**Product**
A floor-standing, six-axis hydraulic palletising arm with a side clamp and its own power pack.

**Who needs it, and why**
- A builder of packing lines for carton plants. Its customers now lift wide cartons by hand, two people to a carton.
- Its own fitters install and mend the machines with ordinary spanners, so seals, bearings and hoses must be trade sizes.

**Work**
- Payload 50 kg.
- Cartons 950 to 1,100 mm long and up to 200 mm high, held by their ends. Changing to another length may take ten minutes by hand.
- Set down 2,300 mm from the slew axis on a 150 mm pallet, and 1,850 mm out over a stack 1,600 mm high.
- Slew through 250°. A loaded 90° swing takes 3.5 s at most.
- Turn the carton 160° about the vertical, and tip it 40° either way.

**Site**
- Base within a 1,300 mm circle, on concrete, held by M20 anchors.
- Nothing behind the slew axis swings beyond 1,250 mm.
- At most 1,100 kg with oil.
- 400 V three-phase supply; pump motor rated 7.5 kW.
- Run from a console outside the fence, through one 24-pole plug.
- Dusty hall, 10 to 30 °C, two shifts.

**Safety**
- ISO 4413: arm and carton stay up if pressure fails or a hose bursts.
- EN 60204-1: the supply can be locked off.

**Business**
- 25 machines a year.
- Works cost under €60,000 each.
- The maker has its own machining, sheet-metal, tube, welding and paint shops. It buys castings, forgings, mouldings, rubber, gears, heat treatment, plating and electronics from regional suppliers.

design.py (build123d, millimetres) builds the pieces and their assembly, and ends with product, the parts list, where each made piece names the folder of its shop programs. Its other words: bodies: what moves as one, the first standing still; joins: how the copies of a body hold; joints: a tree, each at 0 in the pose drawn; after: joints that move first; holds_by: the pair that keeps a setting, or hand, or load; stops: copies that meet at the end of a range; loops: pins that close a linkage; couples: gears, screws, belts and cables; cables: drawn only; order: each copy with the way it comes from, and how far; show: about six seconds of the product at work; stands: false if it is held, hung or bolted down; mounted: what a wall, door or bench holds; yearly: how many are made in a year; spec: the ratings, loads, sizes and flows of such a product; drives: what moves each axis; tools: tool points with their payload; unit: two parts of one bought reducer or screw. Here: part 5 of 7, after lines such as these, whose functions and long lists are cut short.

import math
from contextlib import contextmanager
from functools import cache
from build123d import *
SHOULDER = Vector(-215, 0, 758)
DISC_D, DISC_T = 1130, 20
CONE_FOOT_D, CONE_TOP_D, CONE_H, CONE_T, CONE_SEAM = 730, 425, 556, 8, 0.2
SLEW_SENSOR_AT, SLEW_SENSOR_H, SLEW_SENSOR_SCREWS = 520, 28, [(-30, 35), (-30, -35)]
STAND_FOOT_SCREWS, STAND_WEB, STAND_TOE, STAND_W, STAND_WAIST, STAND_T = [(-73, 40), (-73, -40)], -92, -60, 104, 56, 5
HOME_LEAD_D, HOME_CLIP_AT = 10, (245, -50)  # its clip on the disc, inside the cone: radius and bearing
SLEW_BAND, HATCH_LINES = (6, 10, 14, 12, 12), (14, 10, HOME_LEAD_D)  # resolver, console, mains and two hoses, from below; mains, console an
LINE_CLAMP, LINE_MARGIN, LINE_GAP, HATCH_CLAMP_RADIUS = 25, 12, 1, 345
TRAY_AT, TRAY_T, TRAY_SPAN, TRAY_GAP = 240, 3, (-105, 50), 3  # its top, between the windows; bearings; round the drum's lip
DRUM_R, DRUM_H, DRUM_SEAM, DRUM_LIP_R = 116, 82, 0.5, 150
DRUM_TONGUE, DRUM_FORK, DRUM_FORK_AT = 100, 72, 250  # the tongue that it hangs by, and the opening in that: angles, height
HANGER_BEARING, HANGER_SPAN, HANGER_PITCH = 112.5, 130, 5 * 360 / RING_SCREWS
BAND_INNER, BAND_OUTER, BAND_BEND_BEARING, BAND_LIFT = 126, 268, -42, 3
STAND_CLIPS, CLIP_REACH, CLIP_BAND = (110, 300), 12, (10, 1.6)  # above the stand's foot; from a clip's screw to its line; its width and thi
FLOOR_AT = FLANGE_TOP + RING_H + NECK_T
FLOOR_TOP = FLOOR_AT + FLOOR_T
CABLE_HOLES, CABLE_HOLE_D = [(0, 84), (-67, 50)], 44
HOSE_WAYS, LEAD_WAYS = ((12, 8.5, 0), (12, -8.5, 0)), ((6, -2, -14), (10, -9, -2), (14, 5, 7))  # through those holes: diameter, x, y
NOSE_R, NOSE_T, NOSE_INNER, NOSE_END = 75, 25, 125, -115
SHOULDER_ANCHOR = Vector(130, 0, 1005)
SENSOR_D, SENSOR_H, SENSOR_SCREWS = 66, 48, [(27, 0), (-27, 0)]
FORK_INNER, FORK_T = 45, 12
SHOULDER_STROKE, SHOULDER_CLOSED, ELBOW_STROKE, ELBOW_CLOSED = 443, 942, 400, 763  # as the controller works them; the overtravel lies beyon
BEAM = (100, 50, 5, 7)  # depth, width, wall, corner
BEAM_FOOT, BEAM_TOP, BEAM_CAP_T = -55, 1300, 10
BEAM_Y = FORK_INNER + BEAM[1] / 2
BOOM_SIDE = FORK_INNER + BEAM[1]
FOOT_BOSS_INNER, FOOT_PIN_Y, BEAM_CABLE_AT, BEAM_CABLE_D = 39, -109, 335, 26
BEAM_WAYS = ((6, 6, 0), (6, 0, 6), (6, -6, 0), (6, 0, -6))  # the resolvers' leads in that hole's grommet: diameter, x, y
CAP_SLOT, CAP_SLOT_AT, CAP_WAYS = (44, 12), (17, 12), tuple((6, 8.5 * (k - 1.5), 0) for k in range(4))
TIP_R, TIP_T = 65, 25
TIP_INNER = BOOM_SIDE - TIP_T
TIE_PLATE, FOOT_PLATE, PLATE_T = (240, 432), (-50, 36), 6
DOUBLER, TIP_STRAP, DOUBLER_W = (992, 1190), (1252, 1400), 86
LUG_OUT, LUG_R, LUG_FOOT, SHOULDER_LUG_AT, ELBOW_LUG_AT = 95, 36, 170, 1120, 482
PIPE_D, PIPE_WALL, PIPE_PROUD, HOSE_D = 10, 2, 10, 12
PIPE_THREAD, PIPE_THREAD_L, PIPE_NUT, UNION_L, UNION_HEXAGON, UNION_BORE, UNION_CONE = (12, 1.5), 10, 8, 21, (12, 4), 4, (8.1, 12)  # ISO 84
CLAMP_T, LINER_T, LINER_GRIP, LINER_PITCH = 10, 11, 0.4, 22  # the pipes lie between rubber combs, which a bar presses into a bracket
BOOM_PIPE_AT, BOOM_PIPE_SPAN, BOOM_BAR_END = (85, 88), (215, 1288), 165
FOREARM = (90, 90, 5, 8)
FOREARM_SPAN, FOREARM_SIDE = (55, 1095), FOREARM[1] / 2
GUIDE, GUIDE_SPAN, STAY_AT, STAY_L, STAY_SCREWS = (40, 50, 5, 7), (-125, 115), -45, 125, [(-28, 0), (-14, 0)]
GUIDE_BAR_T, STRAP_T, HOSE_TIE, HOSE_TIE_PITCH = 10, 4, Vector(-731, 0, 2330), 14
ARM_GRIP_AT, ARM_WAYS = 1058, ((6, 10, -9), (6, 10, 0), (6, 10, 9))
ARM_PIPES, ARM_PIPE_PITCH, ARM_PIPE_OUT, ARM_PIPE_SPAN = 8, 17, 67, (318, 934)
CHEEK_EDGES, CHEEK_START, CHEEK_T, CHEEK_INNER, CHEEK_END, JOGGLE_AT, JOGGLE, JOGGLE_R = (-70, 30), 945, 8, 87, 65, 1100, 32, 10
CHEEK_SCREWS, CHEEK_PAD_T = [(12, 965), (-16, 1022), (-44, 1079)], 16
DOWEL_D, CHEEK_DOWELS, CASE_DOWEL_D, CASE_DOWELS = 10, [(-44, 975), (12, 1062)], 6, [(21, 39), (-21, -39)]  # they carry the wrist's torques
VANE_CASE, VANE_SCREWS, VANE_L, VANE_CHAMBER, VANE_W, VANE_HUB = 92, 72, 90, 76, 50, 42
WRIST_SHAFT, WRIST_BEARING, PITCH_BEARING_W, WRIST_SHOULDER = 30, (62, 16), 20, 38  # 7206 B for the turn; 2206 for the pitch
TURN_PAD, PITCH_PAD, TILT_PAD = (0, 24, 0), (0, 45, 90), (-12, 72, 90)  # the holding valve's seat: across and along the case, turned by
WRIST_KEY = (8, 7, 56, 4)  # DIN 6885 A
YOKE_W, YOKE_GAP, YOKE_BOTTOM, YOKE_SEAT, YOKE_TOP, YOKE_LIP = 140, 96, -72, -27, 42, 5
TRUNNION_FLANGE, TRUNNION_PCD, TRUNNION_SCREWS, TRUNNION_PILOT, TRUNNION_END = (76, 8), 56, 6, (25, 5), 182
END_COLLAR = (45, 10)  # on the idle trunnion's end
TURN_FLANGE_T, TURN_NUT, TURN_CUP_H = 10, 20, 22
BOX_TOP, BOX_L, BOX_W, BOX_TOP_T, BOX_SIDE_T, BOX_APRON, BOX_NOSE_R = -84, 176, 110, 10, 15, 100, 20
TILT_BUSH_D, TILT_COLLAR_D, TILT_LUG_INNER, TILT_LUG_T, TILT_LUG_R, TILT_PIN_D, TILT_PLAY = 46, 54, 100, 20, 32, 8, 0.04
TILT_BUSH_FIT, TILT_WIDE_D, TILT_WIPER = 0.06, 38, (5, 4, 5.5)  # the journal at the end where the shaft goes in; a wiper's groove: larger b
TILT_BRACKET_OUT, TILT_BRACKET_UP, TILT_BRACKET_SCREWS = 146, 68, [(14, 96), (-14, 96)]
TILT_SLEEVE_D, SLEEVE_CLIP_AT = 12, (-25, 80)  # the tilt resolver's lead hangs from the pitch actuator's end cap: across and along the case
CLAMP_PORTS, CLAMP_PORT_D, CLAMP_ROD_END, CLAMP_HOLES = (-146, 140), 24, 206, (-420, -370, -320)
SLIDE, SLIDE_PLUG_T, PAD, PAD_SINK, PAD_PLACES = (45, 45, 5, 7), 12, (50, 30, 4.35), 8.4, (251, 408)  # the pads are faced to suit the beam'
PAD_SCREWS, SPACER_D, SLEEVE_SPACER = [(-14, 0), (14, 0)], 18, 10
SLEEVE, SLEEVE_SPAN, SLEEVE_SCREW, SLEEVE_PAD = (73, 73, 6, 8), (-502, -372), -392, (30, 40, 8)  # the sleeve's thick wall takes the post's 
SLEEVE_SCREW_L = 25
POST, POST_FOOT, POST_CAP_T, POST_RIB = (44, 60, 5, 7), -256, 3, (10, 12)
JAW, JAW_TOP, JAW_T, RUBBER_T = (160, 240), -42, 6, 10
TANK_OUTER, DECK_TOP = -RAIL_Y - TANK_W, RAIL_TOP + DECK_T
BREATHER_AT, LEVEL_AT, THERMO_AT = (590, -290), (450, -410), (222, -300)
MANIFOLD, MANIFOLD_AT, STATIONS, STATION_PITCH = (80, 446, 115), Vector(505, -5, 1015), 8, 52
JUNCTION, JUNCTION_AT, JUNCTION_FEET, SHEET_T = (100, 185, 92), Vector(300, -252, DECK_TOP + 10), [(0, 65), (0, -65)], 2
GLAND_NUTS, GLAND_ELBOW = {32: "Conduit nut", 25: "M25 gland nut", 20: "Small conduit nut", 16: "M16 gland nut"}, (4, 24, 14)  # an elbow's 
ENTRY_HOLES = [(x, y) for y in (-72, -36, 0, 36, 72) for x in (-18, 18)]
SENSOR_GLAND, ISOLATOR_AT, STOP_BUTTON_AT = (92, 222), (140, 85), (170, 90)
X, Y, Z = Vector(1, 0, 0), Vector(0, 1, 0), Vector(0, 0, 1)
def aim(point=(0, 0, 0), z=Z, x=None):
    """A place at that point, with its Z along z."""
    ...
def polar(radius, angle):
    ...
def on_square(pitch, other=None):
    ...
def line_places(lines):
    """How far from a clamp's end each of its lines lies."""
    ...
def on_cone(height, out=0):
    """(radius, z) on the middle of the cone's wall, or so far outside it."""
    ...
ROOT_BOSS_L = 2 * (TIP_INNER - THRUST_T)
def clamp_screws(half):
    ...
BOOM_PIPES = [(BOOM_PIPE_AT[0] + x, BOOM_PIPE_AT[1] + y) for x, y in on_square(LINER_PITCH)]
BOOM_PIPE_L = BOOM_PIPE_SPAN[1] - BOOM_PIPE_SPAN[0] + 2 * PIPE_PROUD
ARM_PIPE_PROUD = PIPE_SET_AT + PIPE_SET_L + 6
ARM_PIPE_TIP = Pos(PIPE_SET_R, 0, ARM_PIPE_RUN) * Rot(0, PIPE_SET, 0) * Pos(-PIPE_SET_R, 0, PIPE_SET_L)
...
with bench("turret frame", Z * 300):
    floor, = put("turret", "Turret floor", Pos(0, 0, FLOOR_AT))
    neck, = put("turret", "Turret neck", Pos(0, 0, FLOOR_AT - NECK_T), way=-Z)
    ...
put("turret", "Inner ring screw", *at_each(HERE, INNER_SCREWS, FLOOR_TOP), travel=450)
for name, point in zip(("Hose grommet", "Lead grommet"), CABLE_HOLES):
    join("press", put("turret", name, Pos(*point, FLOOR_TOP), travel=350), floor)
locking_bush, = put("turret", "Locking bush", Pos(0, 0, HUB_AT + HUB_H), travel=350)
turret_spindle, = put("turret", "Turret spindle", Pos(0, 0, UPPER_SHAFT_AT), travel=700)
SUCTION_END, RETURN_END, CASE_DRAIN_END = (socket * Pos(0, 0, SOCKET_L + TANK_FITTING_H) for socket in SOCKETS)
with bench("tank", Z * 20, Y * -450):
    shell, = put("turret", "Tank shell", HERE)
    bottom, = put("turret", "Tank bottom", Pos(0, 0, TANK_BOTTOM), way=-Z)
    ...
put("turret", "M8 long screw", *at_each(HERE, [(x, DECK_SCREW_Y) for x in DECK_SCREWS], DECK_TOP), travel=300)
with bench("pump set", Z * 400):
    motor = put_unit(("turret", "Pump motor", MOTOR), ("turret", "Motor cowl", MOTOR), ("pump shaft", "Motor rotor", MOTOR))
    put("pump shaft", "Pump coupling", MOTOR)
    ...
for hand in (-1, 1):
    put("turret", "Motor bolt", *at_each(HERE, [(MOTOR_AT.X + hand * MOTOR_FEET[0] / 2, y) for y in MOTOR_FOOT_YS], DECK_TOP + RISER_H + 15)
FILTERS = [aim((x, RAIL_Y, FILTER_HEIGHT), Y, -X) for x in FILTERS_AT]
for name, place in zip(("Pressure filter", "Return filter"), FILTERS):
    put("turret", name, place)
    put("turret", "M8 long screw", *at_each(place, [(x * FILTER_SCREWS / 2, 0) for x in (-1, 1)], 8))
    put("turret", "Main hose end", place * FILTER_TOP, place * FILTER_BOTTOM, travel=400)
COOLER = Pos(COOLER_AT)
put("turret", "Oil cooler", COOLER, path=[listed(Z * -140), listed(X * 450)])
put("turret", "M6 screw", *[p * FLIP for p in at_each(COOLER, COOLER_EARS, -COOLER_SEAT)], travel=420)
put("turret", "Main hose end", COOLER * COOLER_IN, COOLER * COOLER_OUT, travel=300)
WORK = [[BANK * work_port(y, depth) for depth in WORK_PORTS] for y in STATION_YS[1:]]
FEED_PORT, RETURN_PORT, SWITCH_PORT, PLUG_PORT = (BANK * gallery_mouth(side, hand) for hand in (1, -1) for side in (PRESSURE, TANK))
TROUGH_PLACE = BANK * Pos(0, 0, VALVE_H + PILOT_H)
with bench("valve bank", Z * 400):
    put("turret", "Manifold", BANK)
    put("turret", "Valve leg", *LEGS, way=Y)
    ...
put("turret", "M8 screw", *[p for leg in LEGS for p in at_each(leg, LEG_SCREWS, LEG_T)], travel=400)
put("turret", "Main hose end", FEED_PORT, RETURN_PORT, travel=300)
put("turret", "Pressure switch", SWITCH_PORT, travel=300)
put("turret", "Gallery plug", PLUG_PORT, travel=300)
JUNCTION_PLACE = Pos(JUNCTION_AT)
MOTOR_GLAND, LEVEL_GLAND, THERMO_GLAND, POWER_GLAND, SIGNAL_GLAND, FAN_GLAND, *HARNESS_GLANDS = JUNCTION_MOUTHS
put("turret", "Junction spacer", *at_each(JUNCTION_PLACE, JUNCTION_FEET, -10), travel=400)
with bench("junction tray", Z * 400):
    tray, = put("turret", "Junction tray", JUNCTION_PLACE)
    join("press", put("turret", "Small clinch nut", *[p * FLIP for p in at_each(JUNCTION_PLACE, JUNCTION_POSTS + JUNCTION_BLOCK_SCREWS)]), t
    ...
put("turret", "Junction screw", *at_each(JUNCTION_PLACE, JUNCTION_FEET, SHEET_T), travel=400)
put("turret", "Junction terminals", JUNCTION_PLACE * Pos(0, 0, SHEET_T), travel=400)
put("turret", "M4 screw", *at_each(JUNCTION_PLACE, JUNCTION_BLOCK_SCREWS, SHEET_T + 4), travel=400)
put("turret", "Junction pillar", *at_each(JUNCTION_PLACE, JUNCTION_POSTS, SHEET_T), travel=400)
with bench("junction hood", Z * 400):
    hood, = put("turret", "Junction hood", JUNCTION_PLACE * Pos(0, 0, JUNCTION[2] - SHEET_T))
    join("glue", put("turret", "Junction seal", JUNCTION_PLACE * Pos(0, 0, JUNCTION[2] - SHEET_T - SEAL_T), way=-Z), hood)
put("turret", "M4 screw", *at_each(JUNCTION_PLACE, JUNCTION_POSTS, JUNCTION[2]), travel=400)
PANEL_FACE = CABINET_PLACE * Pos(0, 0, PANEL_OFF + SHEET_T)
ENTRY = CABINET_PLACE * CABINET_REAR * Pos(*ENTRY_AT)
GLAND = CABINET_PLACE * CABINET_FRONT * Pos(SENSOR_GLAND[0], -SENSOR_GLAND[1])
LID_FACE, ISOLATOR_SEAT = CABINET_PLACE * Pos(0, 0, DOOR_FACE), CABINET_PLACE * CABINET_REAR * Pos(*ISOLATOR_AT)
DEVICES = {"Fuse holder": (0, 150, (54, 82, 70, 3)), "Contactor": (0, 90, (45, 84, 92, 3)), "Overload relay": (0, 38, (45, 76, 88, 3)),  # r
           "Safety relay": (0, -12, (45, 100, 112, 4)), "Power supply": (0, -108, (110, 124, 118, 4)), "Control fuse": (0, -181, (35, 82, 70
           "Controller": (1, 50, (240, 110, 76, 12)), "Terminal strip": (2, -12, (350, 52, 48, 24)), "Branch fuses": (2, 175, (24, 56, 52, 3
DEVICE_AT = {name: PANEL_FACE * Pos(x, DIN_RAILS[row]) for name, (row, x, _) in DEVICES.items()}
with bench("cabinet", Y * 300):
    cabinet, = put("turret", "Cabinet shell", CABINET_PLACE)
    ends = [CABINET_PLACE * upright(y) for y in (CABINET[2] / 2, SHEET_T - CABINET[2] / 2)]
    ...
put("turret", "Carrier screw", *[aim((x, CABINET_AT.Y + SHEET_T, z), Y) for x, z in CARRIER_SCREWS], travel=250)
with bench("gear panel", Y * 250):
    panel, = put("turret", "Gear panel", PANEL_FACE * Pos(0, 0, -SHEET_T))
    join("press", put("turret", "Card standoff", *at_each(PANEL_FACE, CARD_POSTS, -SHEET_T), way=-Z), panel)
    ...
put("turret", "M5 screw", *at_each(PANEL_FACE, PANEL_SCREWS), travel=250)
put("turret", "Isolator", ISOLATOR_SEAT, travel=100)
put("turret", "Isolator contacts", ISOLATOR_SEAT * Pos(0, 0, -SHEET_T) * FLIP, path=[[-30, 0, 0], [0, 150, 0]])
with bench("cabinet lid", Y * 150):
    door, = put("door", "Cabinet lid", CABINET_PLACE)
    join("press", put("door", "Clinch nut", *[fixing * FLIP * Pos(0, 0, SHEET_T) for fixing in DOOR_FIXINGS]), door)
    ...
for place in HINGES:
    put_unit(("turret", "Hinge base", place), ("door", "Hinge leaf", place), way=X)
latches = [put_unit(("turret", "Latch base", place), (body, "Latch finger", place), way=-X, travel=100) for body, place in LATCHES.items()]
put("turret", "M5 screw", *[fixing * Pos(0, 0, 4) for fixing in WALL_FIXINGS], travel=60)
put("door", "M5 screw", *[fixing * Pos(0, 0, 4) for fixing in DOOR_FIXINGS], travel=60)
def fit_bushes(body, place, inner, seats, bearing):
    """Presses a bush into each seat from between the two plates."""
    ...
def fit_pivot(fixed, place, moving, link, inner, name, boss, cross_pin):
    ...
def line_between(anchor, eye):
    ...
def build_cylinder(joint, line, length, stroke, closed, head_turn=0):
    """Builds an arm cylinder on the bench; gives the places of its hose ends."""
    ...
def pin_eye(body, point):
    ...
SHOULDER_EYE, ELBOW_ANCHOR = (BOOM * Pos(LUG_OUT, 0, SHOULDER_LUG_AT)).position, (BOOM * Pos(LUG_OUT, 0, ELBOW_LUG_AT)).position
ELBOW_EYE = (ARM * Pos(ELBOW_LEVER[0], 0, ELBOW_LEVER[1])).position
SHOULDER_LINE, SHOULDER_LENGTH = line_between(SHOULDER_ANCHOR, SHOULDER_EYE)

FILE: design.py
ELBOW_LINE, ELBOW_LENGTH = line_between(ELBOW_ANCHOR, ELBOW_EYE)
BOOM_FRONT = BOOM * aim((-BEAM[0] / 2, 0, 0), -X, -Y)
BEAM_OUTLET = BOOM * aim((0, FORK_INNER, BEAM_CABLE_AT), -Y)


def boom_pipe(n, line):
    """A pipe's place on the line through its clamps, and its lower and upper mouth."""
    place = line * Pos(0, 0, BOOM_PIPE_SPAN[0] - PIPE_PROUD)
    return place, (place * FLIP, place * Pos(0, 0, BOOM_PIPE_L))


def forearm_pipe(n, line):
    if n % 2:
        place = line * Pos(0, 0, ARM_PIPE_SPAN[1] + ARM_PIPE_PROUD) * FLIP
        return place, (place * ARM_PIPE_TIP, place * FLIP)
    place = line * Pos(0, 0, ARM_PIPE_SPAN[0] - ARM_PIPE_PROUD)
    return place, (place * FLIP, place * ARM_PIPE_TIP)


def fit_pipes(body, name, lay, clamp, link, brackets, rows, span, half, beyond=X * 150):
    """Lays rows of pipes between rubber combs, screws the bars down and the hose ends on; gives each pipe's two hose ends."""
    ends, liners, middle, stations = {}, [], sum(y for _, y in rows[0]) / len(rows[0]), (span[0], span[1] - CLAMP_T)
    for row in rows:
        seats = [link * Pos(row[0][0], middle, z) for z in stations]
        pipes, under = [], put(body, clamp + " pipe liner", *seats, way=X)
        for n, (x, y) in enumerate(row):
            place, mouths = lay(n, link * Pos(x, y))
            ends[y, x] = [mouth * Pos(0, 0, UNION_L - PIPE_NUT) for mouth in mouths]
            with bench(f"{name} {len(AT.get(name, [])) + 1}".lower(), towards(link, X * 50), towards(link, beyond)):
                pipes += put(body, name, place)
                join("weld", put(body, "Pipe union", *mouths, travel=40), pipes[-1])
        liners += [under, put(body, clamp + " pipe liner", *[seat * Rot(0, 0, 180) for seat in seats], way=-X)]
        join("clamp", under + liners[-1], *pipes)
    bars = [seat * Pos(LINER_T, 0, 0) for seat in seats]
    join_each("glue", liners[0] + liners[-1], brackets + put(body, clamp + " pipe bar", *bars, way=X))
    put(body, "Pipe clamp screw", *[bar * aim((CLAMP_T, y, CLAMP_T / 2), X) for bar in bars for _, y in clamp_screws(half)])
    put(body, "Pipe end", *[end for pair in ends.values() for end in pair], travel=15)
    return [ends[key] for key in sorted(ends)]


fit_bushes("turret", Pos(SHOULDER), NOSE_INNER, noses, (NOSE_R, -90))
with bench("boom", towards(BOOM, Z * 30), Vector(-450, 0, 0)):
    beams = put("boom", "Boom beam", BOOM * Pos(0, -BEAM_Y) * Rot(0, 0, 180), BOOM * Pos(0, BEAM_Y))
    join("weld", put("boom", "Tie plate", BOOM_FRONT * Pos(0, sum(TIE_PLATE) / 2)) + put("boom", "Foot plate", BOOM_FRONT * Pos(0, sum(FOOT_PLATE) / 2)), *beams)
    foot_bosses = put("boom", "Foot boss", *outward(BOOM, FOOT_BOSS_INNER))
    join_each("weld", foot_bosses, beams)
    caps = put("boom", "Beam cap", BOOM * Pos(0, -BEAM_Y, BEAM_TOP + BEAM_CAP_T) * FLIP, way=-Z) + put("boom", "Beam cap", BOOM * Pos(0, BEAM_Y, BEAM_TOP))
    join_each("weld", caps, beams)
    tips = put("boom", "Boom tip", *both_sides(ELBOW, TIP_INNER, TIP_T), way=Y)
    join_each("weld", tips, caps)
    straps = put("boom", "Tip strap", *outward(BOOM * Pos(0, 0, sum(TIP_STRAP) / 2), BOOM_SIDE))
    join_each("weld", straps * 2, beams + tips)
    join_each("weld", put("boom", "Doubler", *outward(BOOM * Pos(0, 0, sum(DOUBLER) / 2), BOOM_SIDE)), beams)
    for along in (ELBOW_LUG_AT, SHOULDER_LUG_AT):
        join_each("weld", put("boom", "Boom lug", *both_sides(BOOM * Pos(LUG_OUT, 0, along), FORK_INNER, FORK_T), way=X), beams)
    boom_brackets = {hand: put("boom", "Boom pipe bracket", *[BOOM * Pos(0, hand * BOOM_PIPE_AT[1], along) for along in (BOOM_PIPE_SPAN[0], BOOM_PIPE_SPAN[1] - CLAMP_T)], way=X) for hand in (-1, 1)}
    for brackets, beam in zip(boom_brackets.values(), beams):
        join("weld", brackets, beam)
    fit_bushes("boom", ELBOW, TIP_INNER, tips, (TIP_R, 180))
    join_each("press", put("boom", "Slot grommet", *[BOOM * Pos(CAP_SLOT_AT[0], hand * (BEAM_Y - CAP_SLOT_AT[1]), BEAM_TOP) for hand in (-1, 1)], travel=60), caps)
    join("press", put("boom", "Beam grommet", BEAM_OUTLET, travel=40), beams[1])
SHOULDER_SENSOR = fit_pivot("turret", Pos(SHOULDER), "boom", BOOM, NOSE_INNER, "Shoulder pin", foot_bosses[0], FOOT_PIN_Y)
ELBOW_HOSES = build_cylinder("elbow", ELBOW_LINE, ELBOW_LENGTH, ELBOW_STROKE, ELBOW_CLOSED)
bring("elbow cylinder", towards(BOOM, Z * 110), towards(BOOM, X * -400))
pin_eye("boom", ELBOW_ANCHOR)
SHOULDER_HOSES = build_cylinder("shoulder", SHOULDER_LINE, SHOULDER_LENGTH, SHOULDER_STROKE, SHOULDER_CLOSED, head_turn=90)
bring("shoulder cylinder", towards(SHOULDER_LINE, X * 150), Z * 1400)
pin_eye("turret", SHOULDER_ANCHOR)
pin_eye("boom", SHOULDER_EYE)
BOOM_ENDS = [ends for hand in (-1, 1) for ends in fit_pipes("boom", "Boom pipe", boom_pipe, "Boom", BOOM, boom_brackets[hand], [[(x, hand * y) for x, y in row] for row in (BOOM_PIPES[:2], BOOM_PIPES[2:])], BOOM_PIPE_SPAN, LINER_PITCH, Y * hand * 200)]

with bench("forearm", towards(ARM, X * 400)):
    tube, = put("forearm", "Forearm tube", ARM)
    roots = put("forearm", "Root plate", *both_sides(ARM, FOREARM_SIDE, FORK_T), way=-Y, travel=450)
    join("weld", roots, tube)
    root_boss, = put("forearm", "Root boss", ARM * upright(ROOT_BOSS_L / 2))
    join("weld", [root_boss], *roots)
    cheek_pads = put("forearm", "Cheek pad", *both_sides(ARM, FOREARM_SIDE, CHEEK_PAD_T), way=Y)
    join("weld", cheek_pads, tube)
    guide_top = FOREARM[0] / 2 + GUIDE[0]
    guide, = put("forearm", "Hose guide", ARM * Pos(guide_top - GUIDE[0] / 2, 0, GUIDE_SPAN[0]), way=X)
    join("weld", [guide], tube)
    join("weld", put("forearm", "Guide bar", ARM * Pos(guide_top - 14, 0, GUIDE_SPAN[0]) * FLIP), guide)
    stay = ARM * aim((guide_top, 0, STAY_AT), X, -Z)
    put("forearm", "Hose stay", stay)
    put("forearm", "M5 screw", *at_each(stay, STAY_SCREWS, 4))
    arm_brackets = put("forearm", "Arm pipe bracket", ARM * Pos(0, 0, ARM_PIPE_SPAN[0]), ARM * Pos(0, 0, ARM_PIPE_SPAN[1] - CLAMP_T), way=X)
    join("weld", arm_brackets, tube)
    join("press", put("forearm", "Tube bung", ARM * Pos(0, 0, ARM_GRIP_AT), travel=100), tube)
ELBOW_SENSOR = fit_pivot("boom", ELBOW, "forearm", ARM, TIP_INNER, "Elbow pin", root_boss, 0)
pin_eye("forearm", ELBOW_EYE)
ARM_HIGH, ARM_LOW = zip(*fit_pipes("forearm", "Forearm pipe", forearm_pipe, "Arm", ARM, arm_brackets, [ARM_PIPE_PLACES], ARM_PIPE_SPAN, ARM_PIPES * ARM_PIPE_PITCH / 2))

# clamp
THROTTLE = CLAMP * Pos(CLAMP_PORTS[0], 0, CLAMP_BLOCK[1])
CLAMP_ELBOWS = [THROTTLE * Pos(0, 0, THROTTLE_H) * Rot(0, 0, 180), CLAMP * Pos(CLAMP_PORTS[1], 0, CLAMP_BLOCK[1])]


def build_jaw(body, name, post_at, hand):
    """A post with its plate, which faces along hand; gives both and the place for the rubber."""
    post, = put(body, name, CLAMP * Pos(post_at, 0, POST_FOOT), way=-X * hand)
    face = CLAMP * aim((post_at + hand * POST[0] / 2, 0, JAW_TOP - JAW[1] / 2), X * hand)
    plate, = put(body, "Jaw plate", face, way=-Y * hand, travel=300)
    join("weld", [plate], post)
    return post, plate, face * Pos(0, 0, JAW_T)


with bench("fixed jaw"):
    sleeve, = put("clamp", "Jaw sleeve", CLAMP * Pos(0, 0, SLEEVE_LIFT))
    post, plate, face = build_jaw("clamp", "Fixed post", SLEEVE_SPAN[0] + POST[0] / 2, 1)
    sleeve_top = SLEEVE_LIFT + SLEEVE[1] / 2
    join("weld", [post] + put("clamp", "Sleeve nut", CLAMP * Pos(SLEEVE_SCREW, 0, sleeve_top)), sleeve)
    join("glue", put("clamp", "Jaw rubber", face), plate)
with bench("clamp cylinder"):
    clamp_cylinder = put_unit(("clamp", "Clamp cylinder", CLAMP), ("jaw", "Clamp rod", CLAMP))
    put("jaw", "Rod lock nut", CLAMP * aim(X * (COUPLING_MOUTH - 6), X))
    put_unit(*[("jaw", "Rod coupling " + part, CLAMP * aim(X * COUPLING_MOUTH, X)) for part in ("case", "stud")])
with bench("moving jaw"):
    slide, = put("jaw", "Clamp slide", CLAMP)
    post, plate, face = build_jaw("jaw", "Moving post", POST_AT + POST[0] / 2, -1)
    plug, = put("jaw", "Slide plug", CLAMP * aim(X * CLAMP_ROD_END, X), way=-Z)
    join("weld", [post, plug] + put("jaw", "Slide cap", CLAMP * aim(X * SLIDE_END, X)), slide)
    join("weld", put("jaw", "Post cap", CLAMP * Pos(POST_AT + POST[0] / 2, 0, CLAMP_HALF - POST_CAP_T)), post)
    join("weld", put("jaw", "Post rib", CLAMP * aim((POST_AT + POST[0], 0, sum(RIB_SPAN) / 2), X)), post)
    join("glue", put("jaw", "Jaw rubber", face, way=Y, travel=300), plate)
    put("jaw", "Wear pad", *[CLAMP * seat for seat in PAD_SEATS], travel=100)
    put("jaw", "Pad screw", *[p for seat in PAD_SEATS for p in at_each(CLAMP * seat, PAD_SCREWS, PAD[2] - 0.84)], travel=100)
    bring("clamp cylinder", towards(CLAMP, X * -200))
with bench("clamp"):
    beam, = put("clamp", "Clamp beam", CLAMP)
    lugs = [put("clamp", name, TILT * aim(X * hand * TILT_LUG_INNER, X * hand, Y * hand), way=Y)[0] for name, hand in (("Tilt lug", -1), ("Wide tilt lug", 1))]
    join("weld", lugs + put("clamp", "Crush tube", *[CLAMP * Pos(x, 0, -CLAMP_HALF) for x in CLAMP_HOLES]), beam)
    bring("moving jaw", towards(CLAMP, X * 850))
    put("clamp", "Clamp screw", *[CLAMP * aim((x, 0, -CLAMP_HALF), -Z) for x in CLAMP_PORTS], travel=300)
    put("clamp", "Clamp throttle", THROTTLE)
    put("clamp", "Hose elbow", CLAMP_ELBOWS[0])
    put("clamp", "Hose banjo", CLAMP_ELBOWS[1])
    bring("fixed jaw", towards(CLAMP, X * -200))
    put("clamp", "Sleeve spacer", CLAMP * Pos(CLAMP_HOLES[0], 0, CLAMP_HALF))
    put("clamp", "Sleeve bolt", CLAMP * Pos(CLAMP_HOLES[0], 0, CLAMP_HALF + SLEEVE_SPACER))
    put("clamp", "M10 nut", CLAMP * aim((CLAMP_HOLES[0], 0, sleeve_top - SLEEVE[1]), -Z), travel=300)
    put("clamp", "Sleeve lock nut", CLAMP * Pos(SLEEVE_SCREW, 0, sleeve_top + SLEEVE_PAD[2]))
    put("clamp", "Sleeve screw", CLAMP * Pos(SLEEVE_SCREW, 0, CLAMP_HALF + SLEEVE_SCREW_L))


# wrist
TRUNNIONS = outward(WRIST, YOKE_W / 2)
PITCH_CASE, TURN_CASE = WRIST * aim(Y * PITCH_ACTUATOR_AT, Y), WRIST * Pos(0, 0, YOKE_SEAT)
TILT_CASE = TILT * aim(X * BOX_INNER / 2, -X, -Y)
BOX_SIDES = [TILT * aim(X * hand * BOX_INNER / 2, X * hand, Y * hand) for hand in (-1, 1)]
cheeks, housings = [], []
for name, dowel, housing in zip(("Near cheek", "Far cheek"), ("Housing dowel", "Case dowel"), outward(WRIST, CHEEK_OUTER)):
    with bench(name.lower()):
        housings += put("forearm", "Bearing housing", housing)
        join("press", put_unit(("forearm", "Pitch bearing outer", housing), ("yoke", "Pitch bearing inner", housing), way=-Z)[:1], housings[-1])
        cheeks += put("forearm", name, ARM, path=[listed(towards(housing, Z * -100))])
        join("press", put("forearm", dowel, *at_each(housing, CASE_DOWELS, -CHEEK_T)), cheeks[-1], housings[-1])
with bench("tool box"):
    top, = put("tool box", "Box top", TOOL * Pos(0, 0, BOX_TOP - BOX_TOP_T))
    sides = put("tool box", "Box side", *BOX_SIDES, way=-Y)
    aprons = put("tool box", "Box apron", *outward(TILT * Pos(0, 0, BOX_CEILING - BOX_APRON / 2), BOX_W / 2 - PLATE_T))
    join("weld", sides + aprons, top)
    join("weld", aprons, *sides)
    for (bush, wiper), place, side in zip((("Tilt bush", "Tilt wiper"), ("Wide tilt bush", "Wide tilt wiper")), BOX_SIDES, sides):
        join("press", put("tool box", bush, place * Pos(0, 0, BOX_SIDE_T)), side)
        put("tool box", wiper, place * Pos(0, 0, BOX_SIDE_T + TILT_WIPER[2] + TILT_WIPER[1]) * FLIP, in_place="opened")
        put("tool box", "Grease nipple", place * TILT_NIPPLE, travel=40)
with bench("wrist", towards(ARM, Z * 250)):
    yoke, = put("yoke", "Wrist yoke", WRIST)
    trunnions = put("yoke", "Idle trunnion", TRUNNIONS[0]) + put("yoke", "Drive trunnion", TRUNNIONS[1])
    put("yoke", "M8 long screw", *[p for place in TRUNNIONS for p in at_each(place, TRUNNION_HOLES, TRUNNION_FLANGE[1])])
    join("press", put("yoke", "Dowel", *at_each(TRUNNIONS[1], TRUNNION_DOWELS, TRUNNION_FLANGE[1] - 2 * DOWEL_D)), yoke, trunnions[1])
    for k in range(2):
        place = WRIST * Pos(0, 0, TURN_BEARINGS + k * WRIST_BEARING[1])
        join("press", put_unit(("yoke", "Wrist bearing outer", place), ("tool box", "Wrist bearing inner", place))[:1], yoke)
    spindle, = put("tool box", "Turn spindle", TOOL, way=-Z, travel=250)
    put("tool box", "Bearing spacer", WRIST * Pos(0, 0, TURN_BEARINGS + 2 * WRIST_BEARING[1]))
    put("tool box", "Wrist key", key_in(TOOL, WRIST_SHAFT, WRIST_KEY, TURN_KEY_AT), path=[listed(towards(TOOL, X * 8)), [0, 0, 150]])
    turn_actuator = put_unit(("yoke", "Turn actuator", TURN_CASE), ("tool box", "Turn rotor", TOOL * Pos(0, 0, YOKE_SEAT)))
    put("yoke", "Turn actuator screw", *at_each(TURN_CASE, on_square(VANE_SCREWS), VANE_L))
    put("tool box", "Disc spring", WRIST * Pos(0, 0, TURN_TOP))  # drawn down flat: it locks the nut, and the paired bearings are clamped solid
    put("tool box", "Spindle nut", WRIST * Pos(0, 0, TURN_TOP + DISC_SPRING_T))
    put("yoke", "Sensor spacer", WRIST * Pos(0, 0, TURN_TOP))
    TURN_SENSOR = fit_resolver("yoke", "tool box", WRIST * Pos(0, 0, TURN_TOP + TURN_CUP_H), spindle, "Long resolver screw")
    TURN_PORTS = fit_twin_valve("yoke", "Wrist valve", TURN_CASE, valve_pad(*TURN_PAD), Z)
    bring("tool box", Z * -100)
    put("tool box", "M8 long screw", *at_each(TOOL * Pos(0, 0, BOX_TOP - BOX_TOP_T) * FLIP, TRUNNION_HOLES), travel=250)
    join("press", put("tool box", "Dowel", *at_each(TOOL, TRUNNION_DOWELS, BOX_TOP - BOX_TOP_T), way=-Z, travel=250), spindle, top)
    tilt_actuator = put_unit(("tool box", "Tilt actuator", TILT_CASE), ("clamp", "Tilt rotor", TILT_CASE * Rot(0, 0, 90)), way=-Y)
    put("tool box", "Tilt shim", TILT_CASE * Pos(0, 0, TILT_CASE_L), way=-Y)
    put("tool box", "Tilt actuator screw", *[p for side in BOX_SIDES for p in at_each(side, on_square(VANE_SCREWS), BOX_SIDE_T)])
    TILT_PORTS = fit_twin_valve("tool box", "Wrist valve", TILT_CASE, valve_pad(*TILT_PAD), Vector(0, 1, 1).normalized())
    bring("near cheek", Y * -200)
    put("forearm", "Housing screw", *at_each(outward(WRIST, PITCH_ACTUATOR_AT)[0], on_square(VANE_SCREWS)))
    bring("far cheek", Y * 200)
    # The self-aligning bearings need no preload and no true line between the cheeks; with their circlips the yoke ties the cheeks together.
    join_each("snap", put("yoke", "Trunnion circlip", *outward(WRIST, CHEEK_OUTER + PITCH_BEARING_W + 0.05), travel=150), trunnions)
    join("clamp", put("yoke", "Trunnion collar", outward(WRIST, TRUNNION_END - END_COLLAR[1] - 1)[0]), trunnions[0])
    put("yoke", "Wrist key", key_in(TRUNNIONS[1], WRIST_SHAFT, WRIST_KEY, PITCH_KEY_AT))
    pitch_actuator = put_unit(("forearm", "Pitch actuator", PITCH_CASE), ("yoke", "Pitch rotor", PITCH_CASE))
    put("forearm", "Pitch actuator screw", *at_each(PITCH_CASE, on_square(VANE_SCREWS), VANE_L))
    PITCH_SENSOR = fit_resolver("forearm", "yoke", PITCH_CASE * Pos(0, 0, VANE_L), trunnions[1])
    PITCH_PORTS = fit_twin_valve("forearm", "Wrist valve", PITCH_CASE, valve_pad(*PITCH_PAD), -Y)
    SLEEVE_CLIP = PITCH_CASE * SLEEVE_CLIP_SEAT
    put("forearm", "Sleeve clip", SLEEVE_CLIP)
    put("forearm", "Clip screw", SLEEVE_CLIP * Pos(0, 0, 2 * CLIP_BAND[1]))
for hand in (-1, 1):
    seats = [ARM * aim((x, hand * (CHEEK_SEAT + CHEEK_T), z), Y * hand) for x, z in CHEEK_SCREWS]
    put("forearm", "Cheek washer", *seats)
    put("forearm", "Cheek bolt", *[seat * Pos(0, 0, 2.5) for seat in seats])
join("press", put("forearm", "Dowel", *[ARM * aim((x, CHEEK_SEAT + CHEEK_T - 2 * DOWEL_D, z), Y) for x, z in CHEEK_DOWELS]), cheek_pads[1], cheeks[1])
TILT_SHAFT = TILT * aim(z=-X, x=Z)
bring("clamp", Z * -200)
with bench("tilt shaft", towards(TILT_SHAFT, Z * -350)):
    tilt_shaft, = put("clamp", "Tilt shaft", TILT_SHAFT)
    put("clamp", "Wrist key", key_in(TILT_SHAFT, WRIST_SHAFT, WRIST_KEY, 0))
lug_pins = put("clamp", "Lug pin", *[TILT * aim((x, -30, 0), Y) for x in (-TILT_PIN_AT, TILT_PIN_AT)], way=-Z)
join_each("press", lug_pins, lugs)
join("press", lug_pins, tilt_shaft)
TILT_BRACKET = BOX_SIDES[0] * Pos(0, 0, BOX_SIDE_T)
put("tool box", "Tilt sensor bracket", TILT_BRACKET, travel=100)
put("tool box", "M6 screw", *at_each(TILT_BRACKET, TILT_BRACKET_SCREWS, 4), travel=100)
TILT_SENSOR = fit_resolver("tool box", "clamp", TILT_BRACKET * Pos(0, 0, TILT_BRACKET_OUT - BOX_L / 2), tilt_shaft)


# ---------------------------------------------------------------- hoses and cables

CABLES = []
BLACK, GREY, BLUE_GREY = "#1c1c24 rubber", "#c9d2dc plastic", "#86a6d0 plastic"
SENSOR_CABLE_D, HARNESS_D, WIRE_D = 6, 12, 4


def cable(d, finish, *course):
    """course: a body's name, then the points on it that are passed; a place in it gives the heading too, along its Z."""
    stations = []
    for item in course:
        if isinstance(item, str):
            body = item
        else:
            stations.append((body, item.position, towards(item, Z)) if isinstance(item, Location) else (body, Vector(item), None))
    through = []
    for k, (body, point, heading) in enumerate(stations):
        if heading is None:
            came, goes = point - stations[k - 1][1], stations[k + 1][1] - point
            heading = (came * (goes.length / came.length) + goes * (came.length / goes.length)).normalized()
        through.append([body, [round(v, 1) for v in point], listed(heading)])
    CABLES.append({"d": d, "finish": finish, "through": through})


def hose(*course, d=HOSE_D):
    cable(d, BLACK, *course)


def out_of(place, length=0):
    return place * Pos(0, 0, length)


def into(place, length=0):
    return out_of(place, length) * FLIP


def points_in(frame, *points):
    return [(frame * Pos(p)).position for p in points]


def round_slew(*points):
    """Points by radius, bearing and height."""
    return [(*polar(radius, bearing), z) for radius, bearing, z in points]


def arc_from(place, radius, angle, roll=0):
    """Places along an arc that starts at that place, and turns toward its X, or so many degrees from it."""
    centre, steps = place * Rot(0, 0, roll) * Pos(radius, 0, 0), math.ceil(angle / 45)
    return [centre * Rot(0, angle * k / steps, 0) * Pos(-radius, 0, 0) for k in range(steps + 1)]


def through_clamp(place, lines, k, way):
    return [place * aim((line_places(lines)[k], hand * way.Y * LINE_CLAMP / 2, LINE_CLAMP / 2), way, X) for hand in (-1, 1)]


def backward(places):
    return [place * FLIP for place in places[::-1]]


def band_run(height):
    """(body, place) along the band: clockwise by the cone's wall, round the bend, and back on the drum. Over the slew's range the bend rolls 90 degrees, and no length changes."""
    run = lambda radius, bearing, hand: Rot(0, 0, bearing) * aim((radius, 0, height), Y * hand, X * hand)
    bend = arc_from(run(BAND_OUTER, BAND_BEND_BEARING, -1), (BAND_OUTER - BAND_INNER) / 2, 180)
    fixed, turning = [run(BAND_OUTER, BAND_BEND_BEARING + turn, -1) for turn in (56, 28)] + bend[:3], bend[3:] + [run(BAND_INNER, BAND_BEND_BEARING + 45, 1)]
    return [("base", place) for place in fixed] + [("turret", place) for place in turning]


BAND_DROP = LINE_MARGIN - BAND_LIFT
SLEW_HOLES = [Vector(*hole) + Vector(way[1:]) for hole, ways in zip(CABLE_HOLES[::-1], (LEAD_WAYS, HOSE_WAYS[::-1])) for way in ways]
HAIRPINS = [(38, 48, 14), (112, -6, 14), (118, 3, 20), (75, 38, 32), (72, 24, 42)]  # up past the tray's end: radius, lean, and how far beyond the clamp
CLIMBS = [(144, 70), (135, 72), (125, 76), (108, 80), (96, 68)]  # up the drum's tongue: bearing, and the radius of the bend


def through_the_slew(k):
    """A line of the band: up to the clamp on the tray, round to the clamp on the drum, up the tongue, and through the turret's floor."""
    along, (radius, lean, beyond), (bearing, bend) = line_places(SLEW_BAND)[k], HAIRPINS[k], CLIMBS[k]
    hairpin = arc_from(TRAY_CLAMP * aim((along, beyond, LINE_CLAMP / 2), Y, -X), radius, 180, lean)
    out = DRUM_R + PLATE_T + LINE_CLAMP / 2
    climb = [Rot(0, 0, bearing - math.degrees((bend - y) / out)) * aim((out, 0, TRAY_AT + along + bend - z), Vector(0, z, y).normalized())
             for z, y in (polar(bend, angle) for angle in (0, 45, 90)[bearing < HANGER_BEARING:])]
    return [*backward(hairpin), through_clamp(TRAY_CLAMP, SLEW_BAND, k, -Y)[1], *[item for station in band_run(TRAY_AT + along - BAND_DROP) for item in station],
            *through_clamp(DRUM_CLAMP, SLEW_BAND, k, -Y), *climb, Pos(*polar(BAND_INNER, bearing), TRAY_AT + DRUM_FORK_AT), *[Pos(SLEW_HOLES[k] + Z * z) for z in (FLOOR_AT - 24, FLOOR_TOP + 5)]]


# oil: tank, pump, pressure filter, manifold, return filter, cooler, tank; the pump's case drains straight into the tank, under the oil
hose("turret", out_of(SUCTION_END, SUCTION_END_L), (850, -10, 415), (825, 130, 480), (808, 166, 620), into(MOTOR * PUMP_INLET, SUCTION_END_L), d=SUCTION_HOSE_D)
hose("turret", out_of(MOTOR * PUMP_OUTLET, MAIN_END_L), (1045, 203, 1022), (1036, 320, 1045), (912, 340, 988), into(FILTERS[0] * FILTER_TOP, MAIN_END_L), d=MAIN_HOSE_D)
hose("turret", out_of(FILTERS[0] * FILTER_BOTTOM, MAIN_END_L), (850, 340, 465), (760, 410, 475), (670, 430, 640), (575, 420, 850), (500, 365, 935), into(FEED_PORT, MAIN_END_L), d=MAIN_HOSE_D)
hose("turret", out_of(RETURN_PORT, MAIN_END_L), (535, 355, 985), (605, 380, 1030), (690, 325, 985), into(FILTERS[1] * FILTER_TOP, MAIN_END_L), d=MAIN_HOSE_D)
hose("turret", out_of(FILTERS[1] * FILTER_BOTTOM, MAIN_END_L), (720, 275, 450), (718, 205, 418), (717, 135, 455), into(COOLER * COOLER_IN, MAIN_END_L), d=MAIN_HOSE_D)
hose("turret", out_of(COOLER * COOLER_OUT, MAIN_END_L), (690, -150, 460), (600, -80, 440), (480, -35, 485), (410, -85, 515), into(RETURN_END, MAIN_END_L), d=MAIN_HOSE_D)
hose("turret", out_of(MOTOR * PUMP_DRAIN * ELBOW_OUTLET, HOSE_END_L), (665, 70, 1060), (615, 50, 930), (605, 10, 760), (590, -25, 630), (550, -95, 575), into(CASE_DRAIN_END, HOSE_END_L), d=LARGE_HOSE_D)

# oil: valves to slew motor and arm cylinders; k is 0 for the elbow valve's upper port and the slew valve's lower one
for k in range(2):
    wide, y = 20 * (1 - k), 15 - 30 * k
    hose("turret", out_of(WORK[0][k], HOSE_END_L), (338, -114, 952 + 1.5 * wide), (258, -116, 905 + 1.5 * wide), (160, -225 - wide, 845), (40, -270 - wide, 800 + wide), (-65, -205 - wide, 850), (-70, -105 - wide, 940),
         "boom", (-95, -15 + y, 1050), "elbow barrel", (-130, y, 1200), into(ELBOW_HOSES[k], HOSE_END_L), d=LARGE_HOSE_D)
    hose("base", out_of(SLEW_PORTS[1 - k] * ELBOW_OUTLET, HOSE_END_L), *through_the_slew(4 - k), *arc_from(Pos(SLEW_HOLES[4 - k] + Z * (FLOOR_TOP + 5)), 64 + 17 * k, 90)[1:],
         (190, 74, 775 + 17 * k), (278 - 16 * k, 72, 850 + 8 * k), (318 - 16 * k, 72, 935 + 28 * k), into(WORK[4][1 - k], HOSE_END_L))
# The hose to the shoulder cylinder's head is 900 long; with the boom right down its ferrules stand 846 apart
hose("turret", out_of(WORK[3][0], HOSE_END_L), (280, 3, 1085), "shoulder barrel", *points_in(SHOULDER_LINE, (190, 30, 125), (230, 150, 305)), into(SHOULDER_HOSES[0], HOSE_END_L), d=LARGE_HOSE_D)
hose("turret", out_of(WORK[3][1], HOSE_END_L), (350, 12, 945), (285, 0, 915), "shoulder barrel", (220, 0, 955), into(SHOULDER_HOSES[1], HOSE_END_L), d=LARGE_HOSE_D)

# oil: valves to the boom's pipes, over the elbow to the forearm's pipes
for n, (low, high) in enumerate(BOOM_ENDS):
    valve, outer, y = WORK[(1, 2, 5, 6)[n // 2]], n % 2, low.position.Y
    port, lift, wide = out_of(valve[1 - outer], HOSE_END_L), 22 * outer, y + math.copysign(6, y) + 14 * (y > 0)
    reach = out_of(valve[1], HOSE_END_L).position.X - 62
    over = (port.position.X - 62 - reach) / 2  # past the reducing valve
    hose("turret", port, (reach - over / 2, (port.position.Y + wide) / 2, 925 + lift + over), (reach / 2 + 141 - over, wide, 800 + lift / 2), (170, wide * 1.3, 735 + lift / 2), (10, wide * 1.3, 735 + lift / 2),
         (-110, y, 795), "boom", into(low, PIPE_END_L))
    tie, arm_y = HOSE_TIE + Vector(0.5 - outer, n // 2 - 1.5) * HOSE_TIE_PITCH, ARM_PIPE_PLACES[n][1]
    arch = [(-475, 2310), (-535, 2390), (-630, 2418)] if y < 0 else [(-455, 2330), (-510, 2450), (-610, 2482)]
    hose("boom", out_of(high, PIPE_END_L), "forearm", *[(x + out * outer, y * share, z + up * outer) for (x, z), share, out, up in zip(arch, (1, 0.85, 0.6), (18, 10, 0), (4, 10, 14))],
         aim(tie, -Z), (-708 - 28 * outer, (tie.Y + 2 * arm_y) / 3, 2180), into(ARM_HIGH[n], PIPE_END_L))
TIE_CORD = 3
TIE_LAP = [(hand * (HOSE_TIE_PITCH + HOSE_D + TIE_CORD) / 2, hand * y * HOSE_TIE_PITCH, Y * hand) for hand in (1, -1) for y in (-1.4, 1.4)]
cable(TIE_CORD, "#d8202c plastic", "forearm", *[aim(HOSE_TIE + Vector(x, y, (k - 8) * TIE_CORD / 4), way) for k, (x, y, way) in enumerate(TIE_LAP * 4)])  # ties the arch of hoses
BAND_H = sum(SLEW_BAND) + LINE_GAP * (len(SLEW_BAND) - 1)
for body, place in band_run(TRAY_AT + BAND_LIFT + BAND_H / 2):  # ties keep the slew's five lines edge on edge, and are what slides on the tray
    half = (max(SLEW_BAND) + TIE_CORD) / 2
    lap = [p for hand in (1, -1) for p in arc_from(place * aim((hand * half, hand * (BAND_H + TIE_CORD - 2 * half) / 2, 0), Y * hand, -X * hand), half, 180)]
    cable(TIE_CORD, GREY, body, *lap, lap[0])

# oil: forearm's pipes to clamp, turn, tilt and pitch. The loops are long enough for every corner of the wrist's three ranges, with bends of R 75 at the ferrules:
# the clamp's hoses are 980 and 1,040 long, the turn's 480, the tilt's 890 and 950
WRIST_ENDS = [out_of(end, PIPE_END_L) for end in ARM_LOW]
WRIST_TIE, WRIST_TIE_R = ARM * aim((100, 34, 1122), Vector(1, 1, 5).normalized()), HOSE_TIE_PITCH / math.sqrt(2) + (HOSE_D + TIE_CORD) / 2
WRIST_TIED = at_each(WRIST_TIE, [(x * HOSE_TIE_PITCH / 2, y * HOSE_TIE_PITCH / 2) for y in (-1, 1) for x in (1, -1)])
cable(TIE_CORD, GREY, "forearm", *arc_from(WRIST_TIE * aim((-WRIST_TIE_R, 0, 0), Y, X), WRIST_TIE_R, 360))  # ties the far four
hose("forearm", WRIST_ENDS[0], (-1303, -94, 1371), "yoke", (-1310, -164, 1273), "tool box", *points_in(CLAMP, (165, -183, 383), (268, -177, 320)),
     "clamp", *points_in(CLAMP, (358, -138, 249), (380, -72, 151), (305, -17, 73)), into(CLAMP_ELBOWS[1] * ELBOW_OUTLET, HOSE_END_L))
hose("forearm", WRIST_ENDS[1], (-1322, -6, 1366), "yoke", *points_in(CLAMP, (-132, -171, 504)), "tool box", *points_in(CLAMP, (-203, -270, 421)),
     "clamp", *points_in(CLAMP, (-287, -283, 301), (-329, -192, 192), (-314, -71, 110)), into(CLAMP_ELBOWS[0] * ELBOW_OUTLET, HOSE_END_L))
TURN_LOOPS = [[(-1368, -108, 1442), (-1408, -126, 1384), (-1402, -88, 1312), (-1362, -39, 1271)], [(-1366, -95, 1397), (-1410, -77, 1366), (-1412, -19, 1313), (-1369, 14, 1274)]]
TILT_LOOPS = [points_in(CLAMP, (-111, -119, 513), (-142, -216, 433), (-176, -203, 310), (-180, -85, 258), (-140, 33, 232)),
              points_in(CLAMP, (-132, -112, 504), (-188, -217, 431), (-212, -183, 300), (-198, -56, 248), (-132, 63, 229))]
for k, (turn, tilt) in enumerate(zip(TURN_LOOPS, TILT_LOOPS)):
    hose("forearm", WRIST_ENDS[2 + k], turn[0], "yoke", *turn[1:], into(TURN_PORTS[k] * ELBOW_OUTLET, HOSE_END_L))
    hose("forearm", WRIST_ENDS[4 + k], WRIST_TIED[k], "yoke", *tilt[:2], "tool box", *tilt[2:], into(TILT_PORTS[k] * ELBOW_OUTLET, HOSE_END_L))
    hose("forearm", WRIST_ENDS[6 + k], WRIST_TIED[2 + k], (-1343 + 7 * k, 115 - 18 * k, 1311 - 6 * k), into(PITCH_PORTS[k] * ELBOW_OUTLET, HOSE_END_L))

# The electrics
# 400 V, 3 phases and earth, 20 A: inlet, rolling band in the cone, isolator, fuses, contactor, overload relay, junction box, pump motor (15 A).
# 230 V, 1.7 A: from the fuses through the 2 A control fuse and the transformer to the power supply.
# 24 V, 15 A, in three fused branches: 2 A for the controller (20 W), its switches and the console; 6.3 A through the oil thermostat for the cooler's fan (110 W);
# 8 A through the safety relay for the contactor's coil and the four valve cards.
# Each card drives four coils of 0.8 A, two at a time: slew, shoulder, elbow, pitch, turn, tilt and clamp have two each, the dump valve one. They are reached by the coil harness and the trough.
# The controller reads the six resolvers, each on a cable of its own, and the home, pressure, level and heat switches.
# The robot is worked from a console outside the fence, with the main switch, a stop button and the teach pendant with its enabling switch.
# Console, fence and conveyor plug into the socket on the base disc; one 24-core cable takes them and the home switch up the cone.
# Any stop button, or the fence's gate, opens the safety relay: the motor stops, the valves centre, the holding valves keep arm and wrist up, and the brake valve stops the slew motor, against which the coupling slips to a stop.
# Earth: inlet to the base disc, and by the mains lead to the terminal strip, the cabinet, its door, the junction box and the motor.
DEVICE_TOP = 132


def terminal(name, pole, side):
    w, h, deep, poles = DEVICES[name][2]
    return DEVICE_AT[name] * Pos((pole + 0.5) * w / poles - w / 2, side * 0.39 * h, 0.6 * deep)


def rise(place, level, toward, bend=20):
    """Straight up from a terminal, and round a bend into the level at which the wires run."""
    foot = (PANEL_FACE.inverse() * place).position
    way = (PANEL_FACE.inverse() * Pos(toward)).position - foot
    way, top = Vector(way.X, way.Y).normalized(), Vector(foot.X, foot.Y, level)
    return [place, PANEL_FACE * Pos(top - Z * bend), PANEL_FACE * aim(top + way * bend, way)]


def land(place, level, source, bend=20):
    return backward(rise(place, level, source, bend))


def wire(finish, a, b, level=DEVICE_TOP):
    cable(WIRE_D, finish + " plastic", "turret", *rise(a, level, b.position), *land(b, level, a.position))


def entry(k):
    """Through one of the entry plate's grommets."""
    return [into(ENTRY * Pos(*ENTRY_HOLES[k]), z) for z in (20, -8)]


def to_entry(k):
    """From the floor's rear edge, under the far rail, into the control box."""
    mouth = entry(k)[0].position
    return [(545, 120 + 9 * k, 715 - k), (578, 170 + 5 * k, 610 - 3 * (9 - k)), (550, 310, mouth.Z), (490, mouth.Y - 8, mouth.Z), *entry(k)]


def to_controller(k, pole):
    end = terminal("Controller", pole, -1)
    return [*to_entry(k), *land(end, 96 + 4 * (pole % 3), entry(k)[1].position, 30)]


ISOLATOR, STOP_BUTTON = ISOLATOR_SEAT * Pos(0, 0, -SHEET_T - 24), LID_FACE * Pos(*STOP_BUTTON_AT, -SHEET_T - 24)


def up_the_cone(k, lane):
    """Through the slew, and along the floor."""
    return [*through_the_slew(k), *arc_from(Pos(SLEW_HOLES[k] + Z * (FLOOR_TOP + 5)), (58, 76, 56)[k], 90, 52)[1:], (80, 150 + 6 * lane, 735), (330, 140 + 8 * lane, 712)]

def through_the_hatch(k, outside, inside, roll=0):
    """Inward through the clamp on the disc, between two bends."""
    entry, leaving = through_clamp(HATCH_CLAMP, HATCH_LINES, k, Y)
    return [*backward(arc_from(entry * FLIP, outside, 90, roll)), *arc_from(leaving, inside, 45)]


cable(14, BLACK, "base", INLET * aim((0, 75, 40), Y), *through_the_hatch(0, 70, 92, 170), *up_the_cone(2, 0), *to_entry(0),
      *points_in(CABINET_PLACE, (-190, -135, 125), (-200, -20, 140)), into(ISOLATOR * aim((0, -28, 0), -Y)))
cable(SENSOR_CABLE_D, BLACK, "base", PEDESTAL * aim((-54, 0, SLEW_SENSOR_AT + 14), -X), *arc_from(PEDESTAL * aim((STAND_WEB + 18, 0, SLEW_SENSOR_AT + 14), -X, -Z), 24, 90),
      *[clip * clipped(SENSOR_CABLE_D) for clip in LEAD_CLIPS[::-1]], *round_slew((108, 32, 222), (150, 30, 204), (184, 36, 204)), *up_the_cone(0, 2), *to_controller(2, 0))
cable(WIRE_D, "green plastic", "base", INLET * aim((45, 30, 20), X), DISC_EARTH * aim((0, -5, 2.5), Y))
cable(SENSOR_CABLE_D, GREY, "base", into(HOME_SWITCH, -42), (*polar(238, 166), 535), into(HOME_BOX * aim((-22, -5, 15), -X)))
# The home box's lead is drawn flat onto the cone and clipped inside it, clear of the tank's keel and the control box as they swing past.
HOME_LEAD_DOWN = [(on_cone(z - DISC_T, (CONE_T + HOME_LEAD_D) / 2 + LINE_GAP)[0], bearing, z) for bearing, z in ((189, 400), (193, 330), (199, 260), (201, 225))]
cable(HOME_LEAD_D, GREY, "base", HOME_BOX * aim((0, -42, 15), -Y), *round_slew(*HOME_LEAD_DOWN, (310, 202, 175), (282, 199, 120), (260, 186, 55)), into(HOME_CLIP * clipped(HOME_LEAD_D)),
      *round_slew((262, 132, 26), (272, 100, 28), (288, 62, 26)), *backward(through_the_hatch(2, 54, 42)), into(CONSOLE * aim((-20, -75, 20), -Y)))
cable(10, BLACK, "base", CONSOLE * aim((20, -75, 45), -Y), *through_the_hatch(1, 84, 56, 12), *up_the_cone(1, 3), *to_entry(3), into(terminal("Terminal strip", 6, 1)))

# resolvers: wrist to forearm tube, round the elbow pin, down the far beam and along the turret
GLAND_TOP = SENSOR_H + RESOLVER_GLAND


def down_the_boom(k):
    w, inner = CAP_SLOT_AT[0] + CAP_WAYS[k][1], BEAM_Y - CAP_SLOT_AT[1]
    _, back, up = BEAM_WAYS[k]
    way = BEAM_OUTLET * Pos(back, up)
    return ["boom", *[BOOM * aim((w, inner, u), -Z) for u in (BEAM_TOP + 40, BEAM_TOP - 20)],
            *backward(arc_from(into(way, -BEAM[2] - 3), 27 - up, 90, -90)), out_of(way, 3), *points_in(BOOM, (42 + back, 3 * k - 6, 315 + up), (160, 7 * k, 250), (185, 7 * k, 130)),
            "turret", (-95, 40 + 9 * k, 785), (-20, 135 + 7 * k, 745), (130, 175 + 7 * k, 715), (330, 175 + 8 * k, 705), *to_controller(4 + k, 2 + k)]


def up_the_forearm(k):
    _, x, y = ARM_WAYS[k]
    return ["forearm", *[ARM * aim((x, y, z), -Z) for z in (ARM_GRIP_AT + 17, 150)], *points_in(ARM, (-35, y + 10, 42), (-90, y + 16, -20)), *points_in(BOOM, (80, y + 28, 1402)), *down_the_boom(k)]


cable(SENSOR_CABLE_D, BLACK, "yoke", out_of(TURN_SENSOR, GLAND_TOP), (-1274, -16, 1377), (-1316, -64, 1369), (-1295, -74, 1314), "forearm", (-1242, -36, 1314), *up_the_forearm(0))
cable(SENSOR_CABLE_D, BLACK, "forearm", out_of(PITCH_SENSOR, GLAND_TOP), (-1256, 315, 1214), (-1270, 251, 1274), (-1276, 154, 1303), (-1262, 57, 1328), *up_the_forearm(1))
# The tilt resolver swings from front to back under the pitch actuator, so its lead hangs from that actuator's end, in a free loop of 650
TILT_CONDUIT = ["tool box", out_of(TILT_SENSOR, GLAND_TOP), *points_in(CLAMP, (-285, 122, 133), (-285, 254, 132)), "yoke", *points_in(CLAMP, (-246, 279, 235), (-211, 183, 284)),
                "forearm", *[into(SLEEVE_CLIP * clipped(TILT_SLEEVE_D), hand * 8) for hand in (1, -1)], aim((-1300, 176, 1267), Vector(0, -3, 2).normalized())]
cable(SENSOR_CABLE_D, BLUE_GREY, *TILT_CONDUIT, (-1288, 107, 1302), (-1249, 42, 1323), *up_the_forearm(2))
cable(TILT_SLEEVE_D, BLUE_GREY, *TILT_CONDUIT)  # a sleeve over that lead, where it hangs free
cable(SENSOR_CABLE_D, BLACK, "boom", out_of(ELBOW_SENSOR, GLAND_TOP), *points_in(BOOM, (30, 250, 1480), (110, 180, 1450), (135, 90, 1430), (100, 52, 1410)), *down_the_boom(3))
cable(SENSOR_CABLE_D, BLACK, "turret", out_of(SHOULDER_SENSOR, GLAND_TOP), (-205, 325, 775), (-185, 368, 830), into(GLAND, 30), into(GLAND, -14), (0, 420, 800),
      *land(terminal("Controller", 11, 1), 110, (0, 420, 800), 30))

# conduits on the power pack
TERMINAL_TOP = JUNCTION_PLACE * Pos(0, 0, SHEET_T + 34)


def through_elbow(gland):
    return [*backward(arc_from(out_of(gland, GLAND_ELBOW[0]), GLAND_ELBOW[1], 90)), into(gland, -12)]


cable(22, GREY, "turret", MOTOR * aim((-165, -20, -215), -Z), (962, -425, 955), (880, -495, 880), (755, -520, 812), (596, -520, 790), (430, -490, 835), (355, -440, 863), into(MOTOR_GLAND, 28), into(MOTOR_GLAND, -40))
cable(12, BLUE_GREY, "turret", Pos(*LEVEL_AT, DECK_TOP + 20), (445, -420, 910), (400, -430, 940), (345, -408, 918), into(LEVEL_GLAND, 28), into(LEVEL_GLAND, -14), into(TERMINAL_TOP * Pos(16, -30)))
cable(8, "#cc1220 plastic", "turret", Pos(*THERMO_AT, DECK_TOP + 16), *through_elbow(THERMO_GLAND), into(TERMINAL_TOP * Pos(-10, -48)))
for gland, at, out in zip(HARNESS_GLANDS, (-160, -200), (0, 22)):  # the coils' and the pressure switch's wires, each bundle in a conduit
    conduit = ["turret", aim((MANIFOLD_AT.X - TROUGH[0] / 2, at, TROUGH_PLACE.position.Z + 16), -X), (392, at + 4 + out / 2, 1142), (322 + out, -142 - out / 2, 1060 - out), into(gland * ELBOW_MOUTH)]
    cable(16, BLUE_GREY, *conduit)
    cable(8, BLUE_GREY, *conduit, *through_elbow(gland), JUNCTION_PLACE * aim((1.2 * out - 12, 52, 30), -Y))
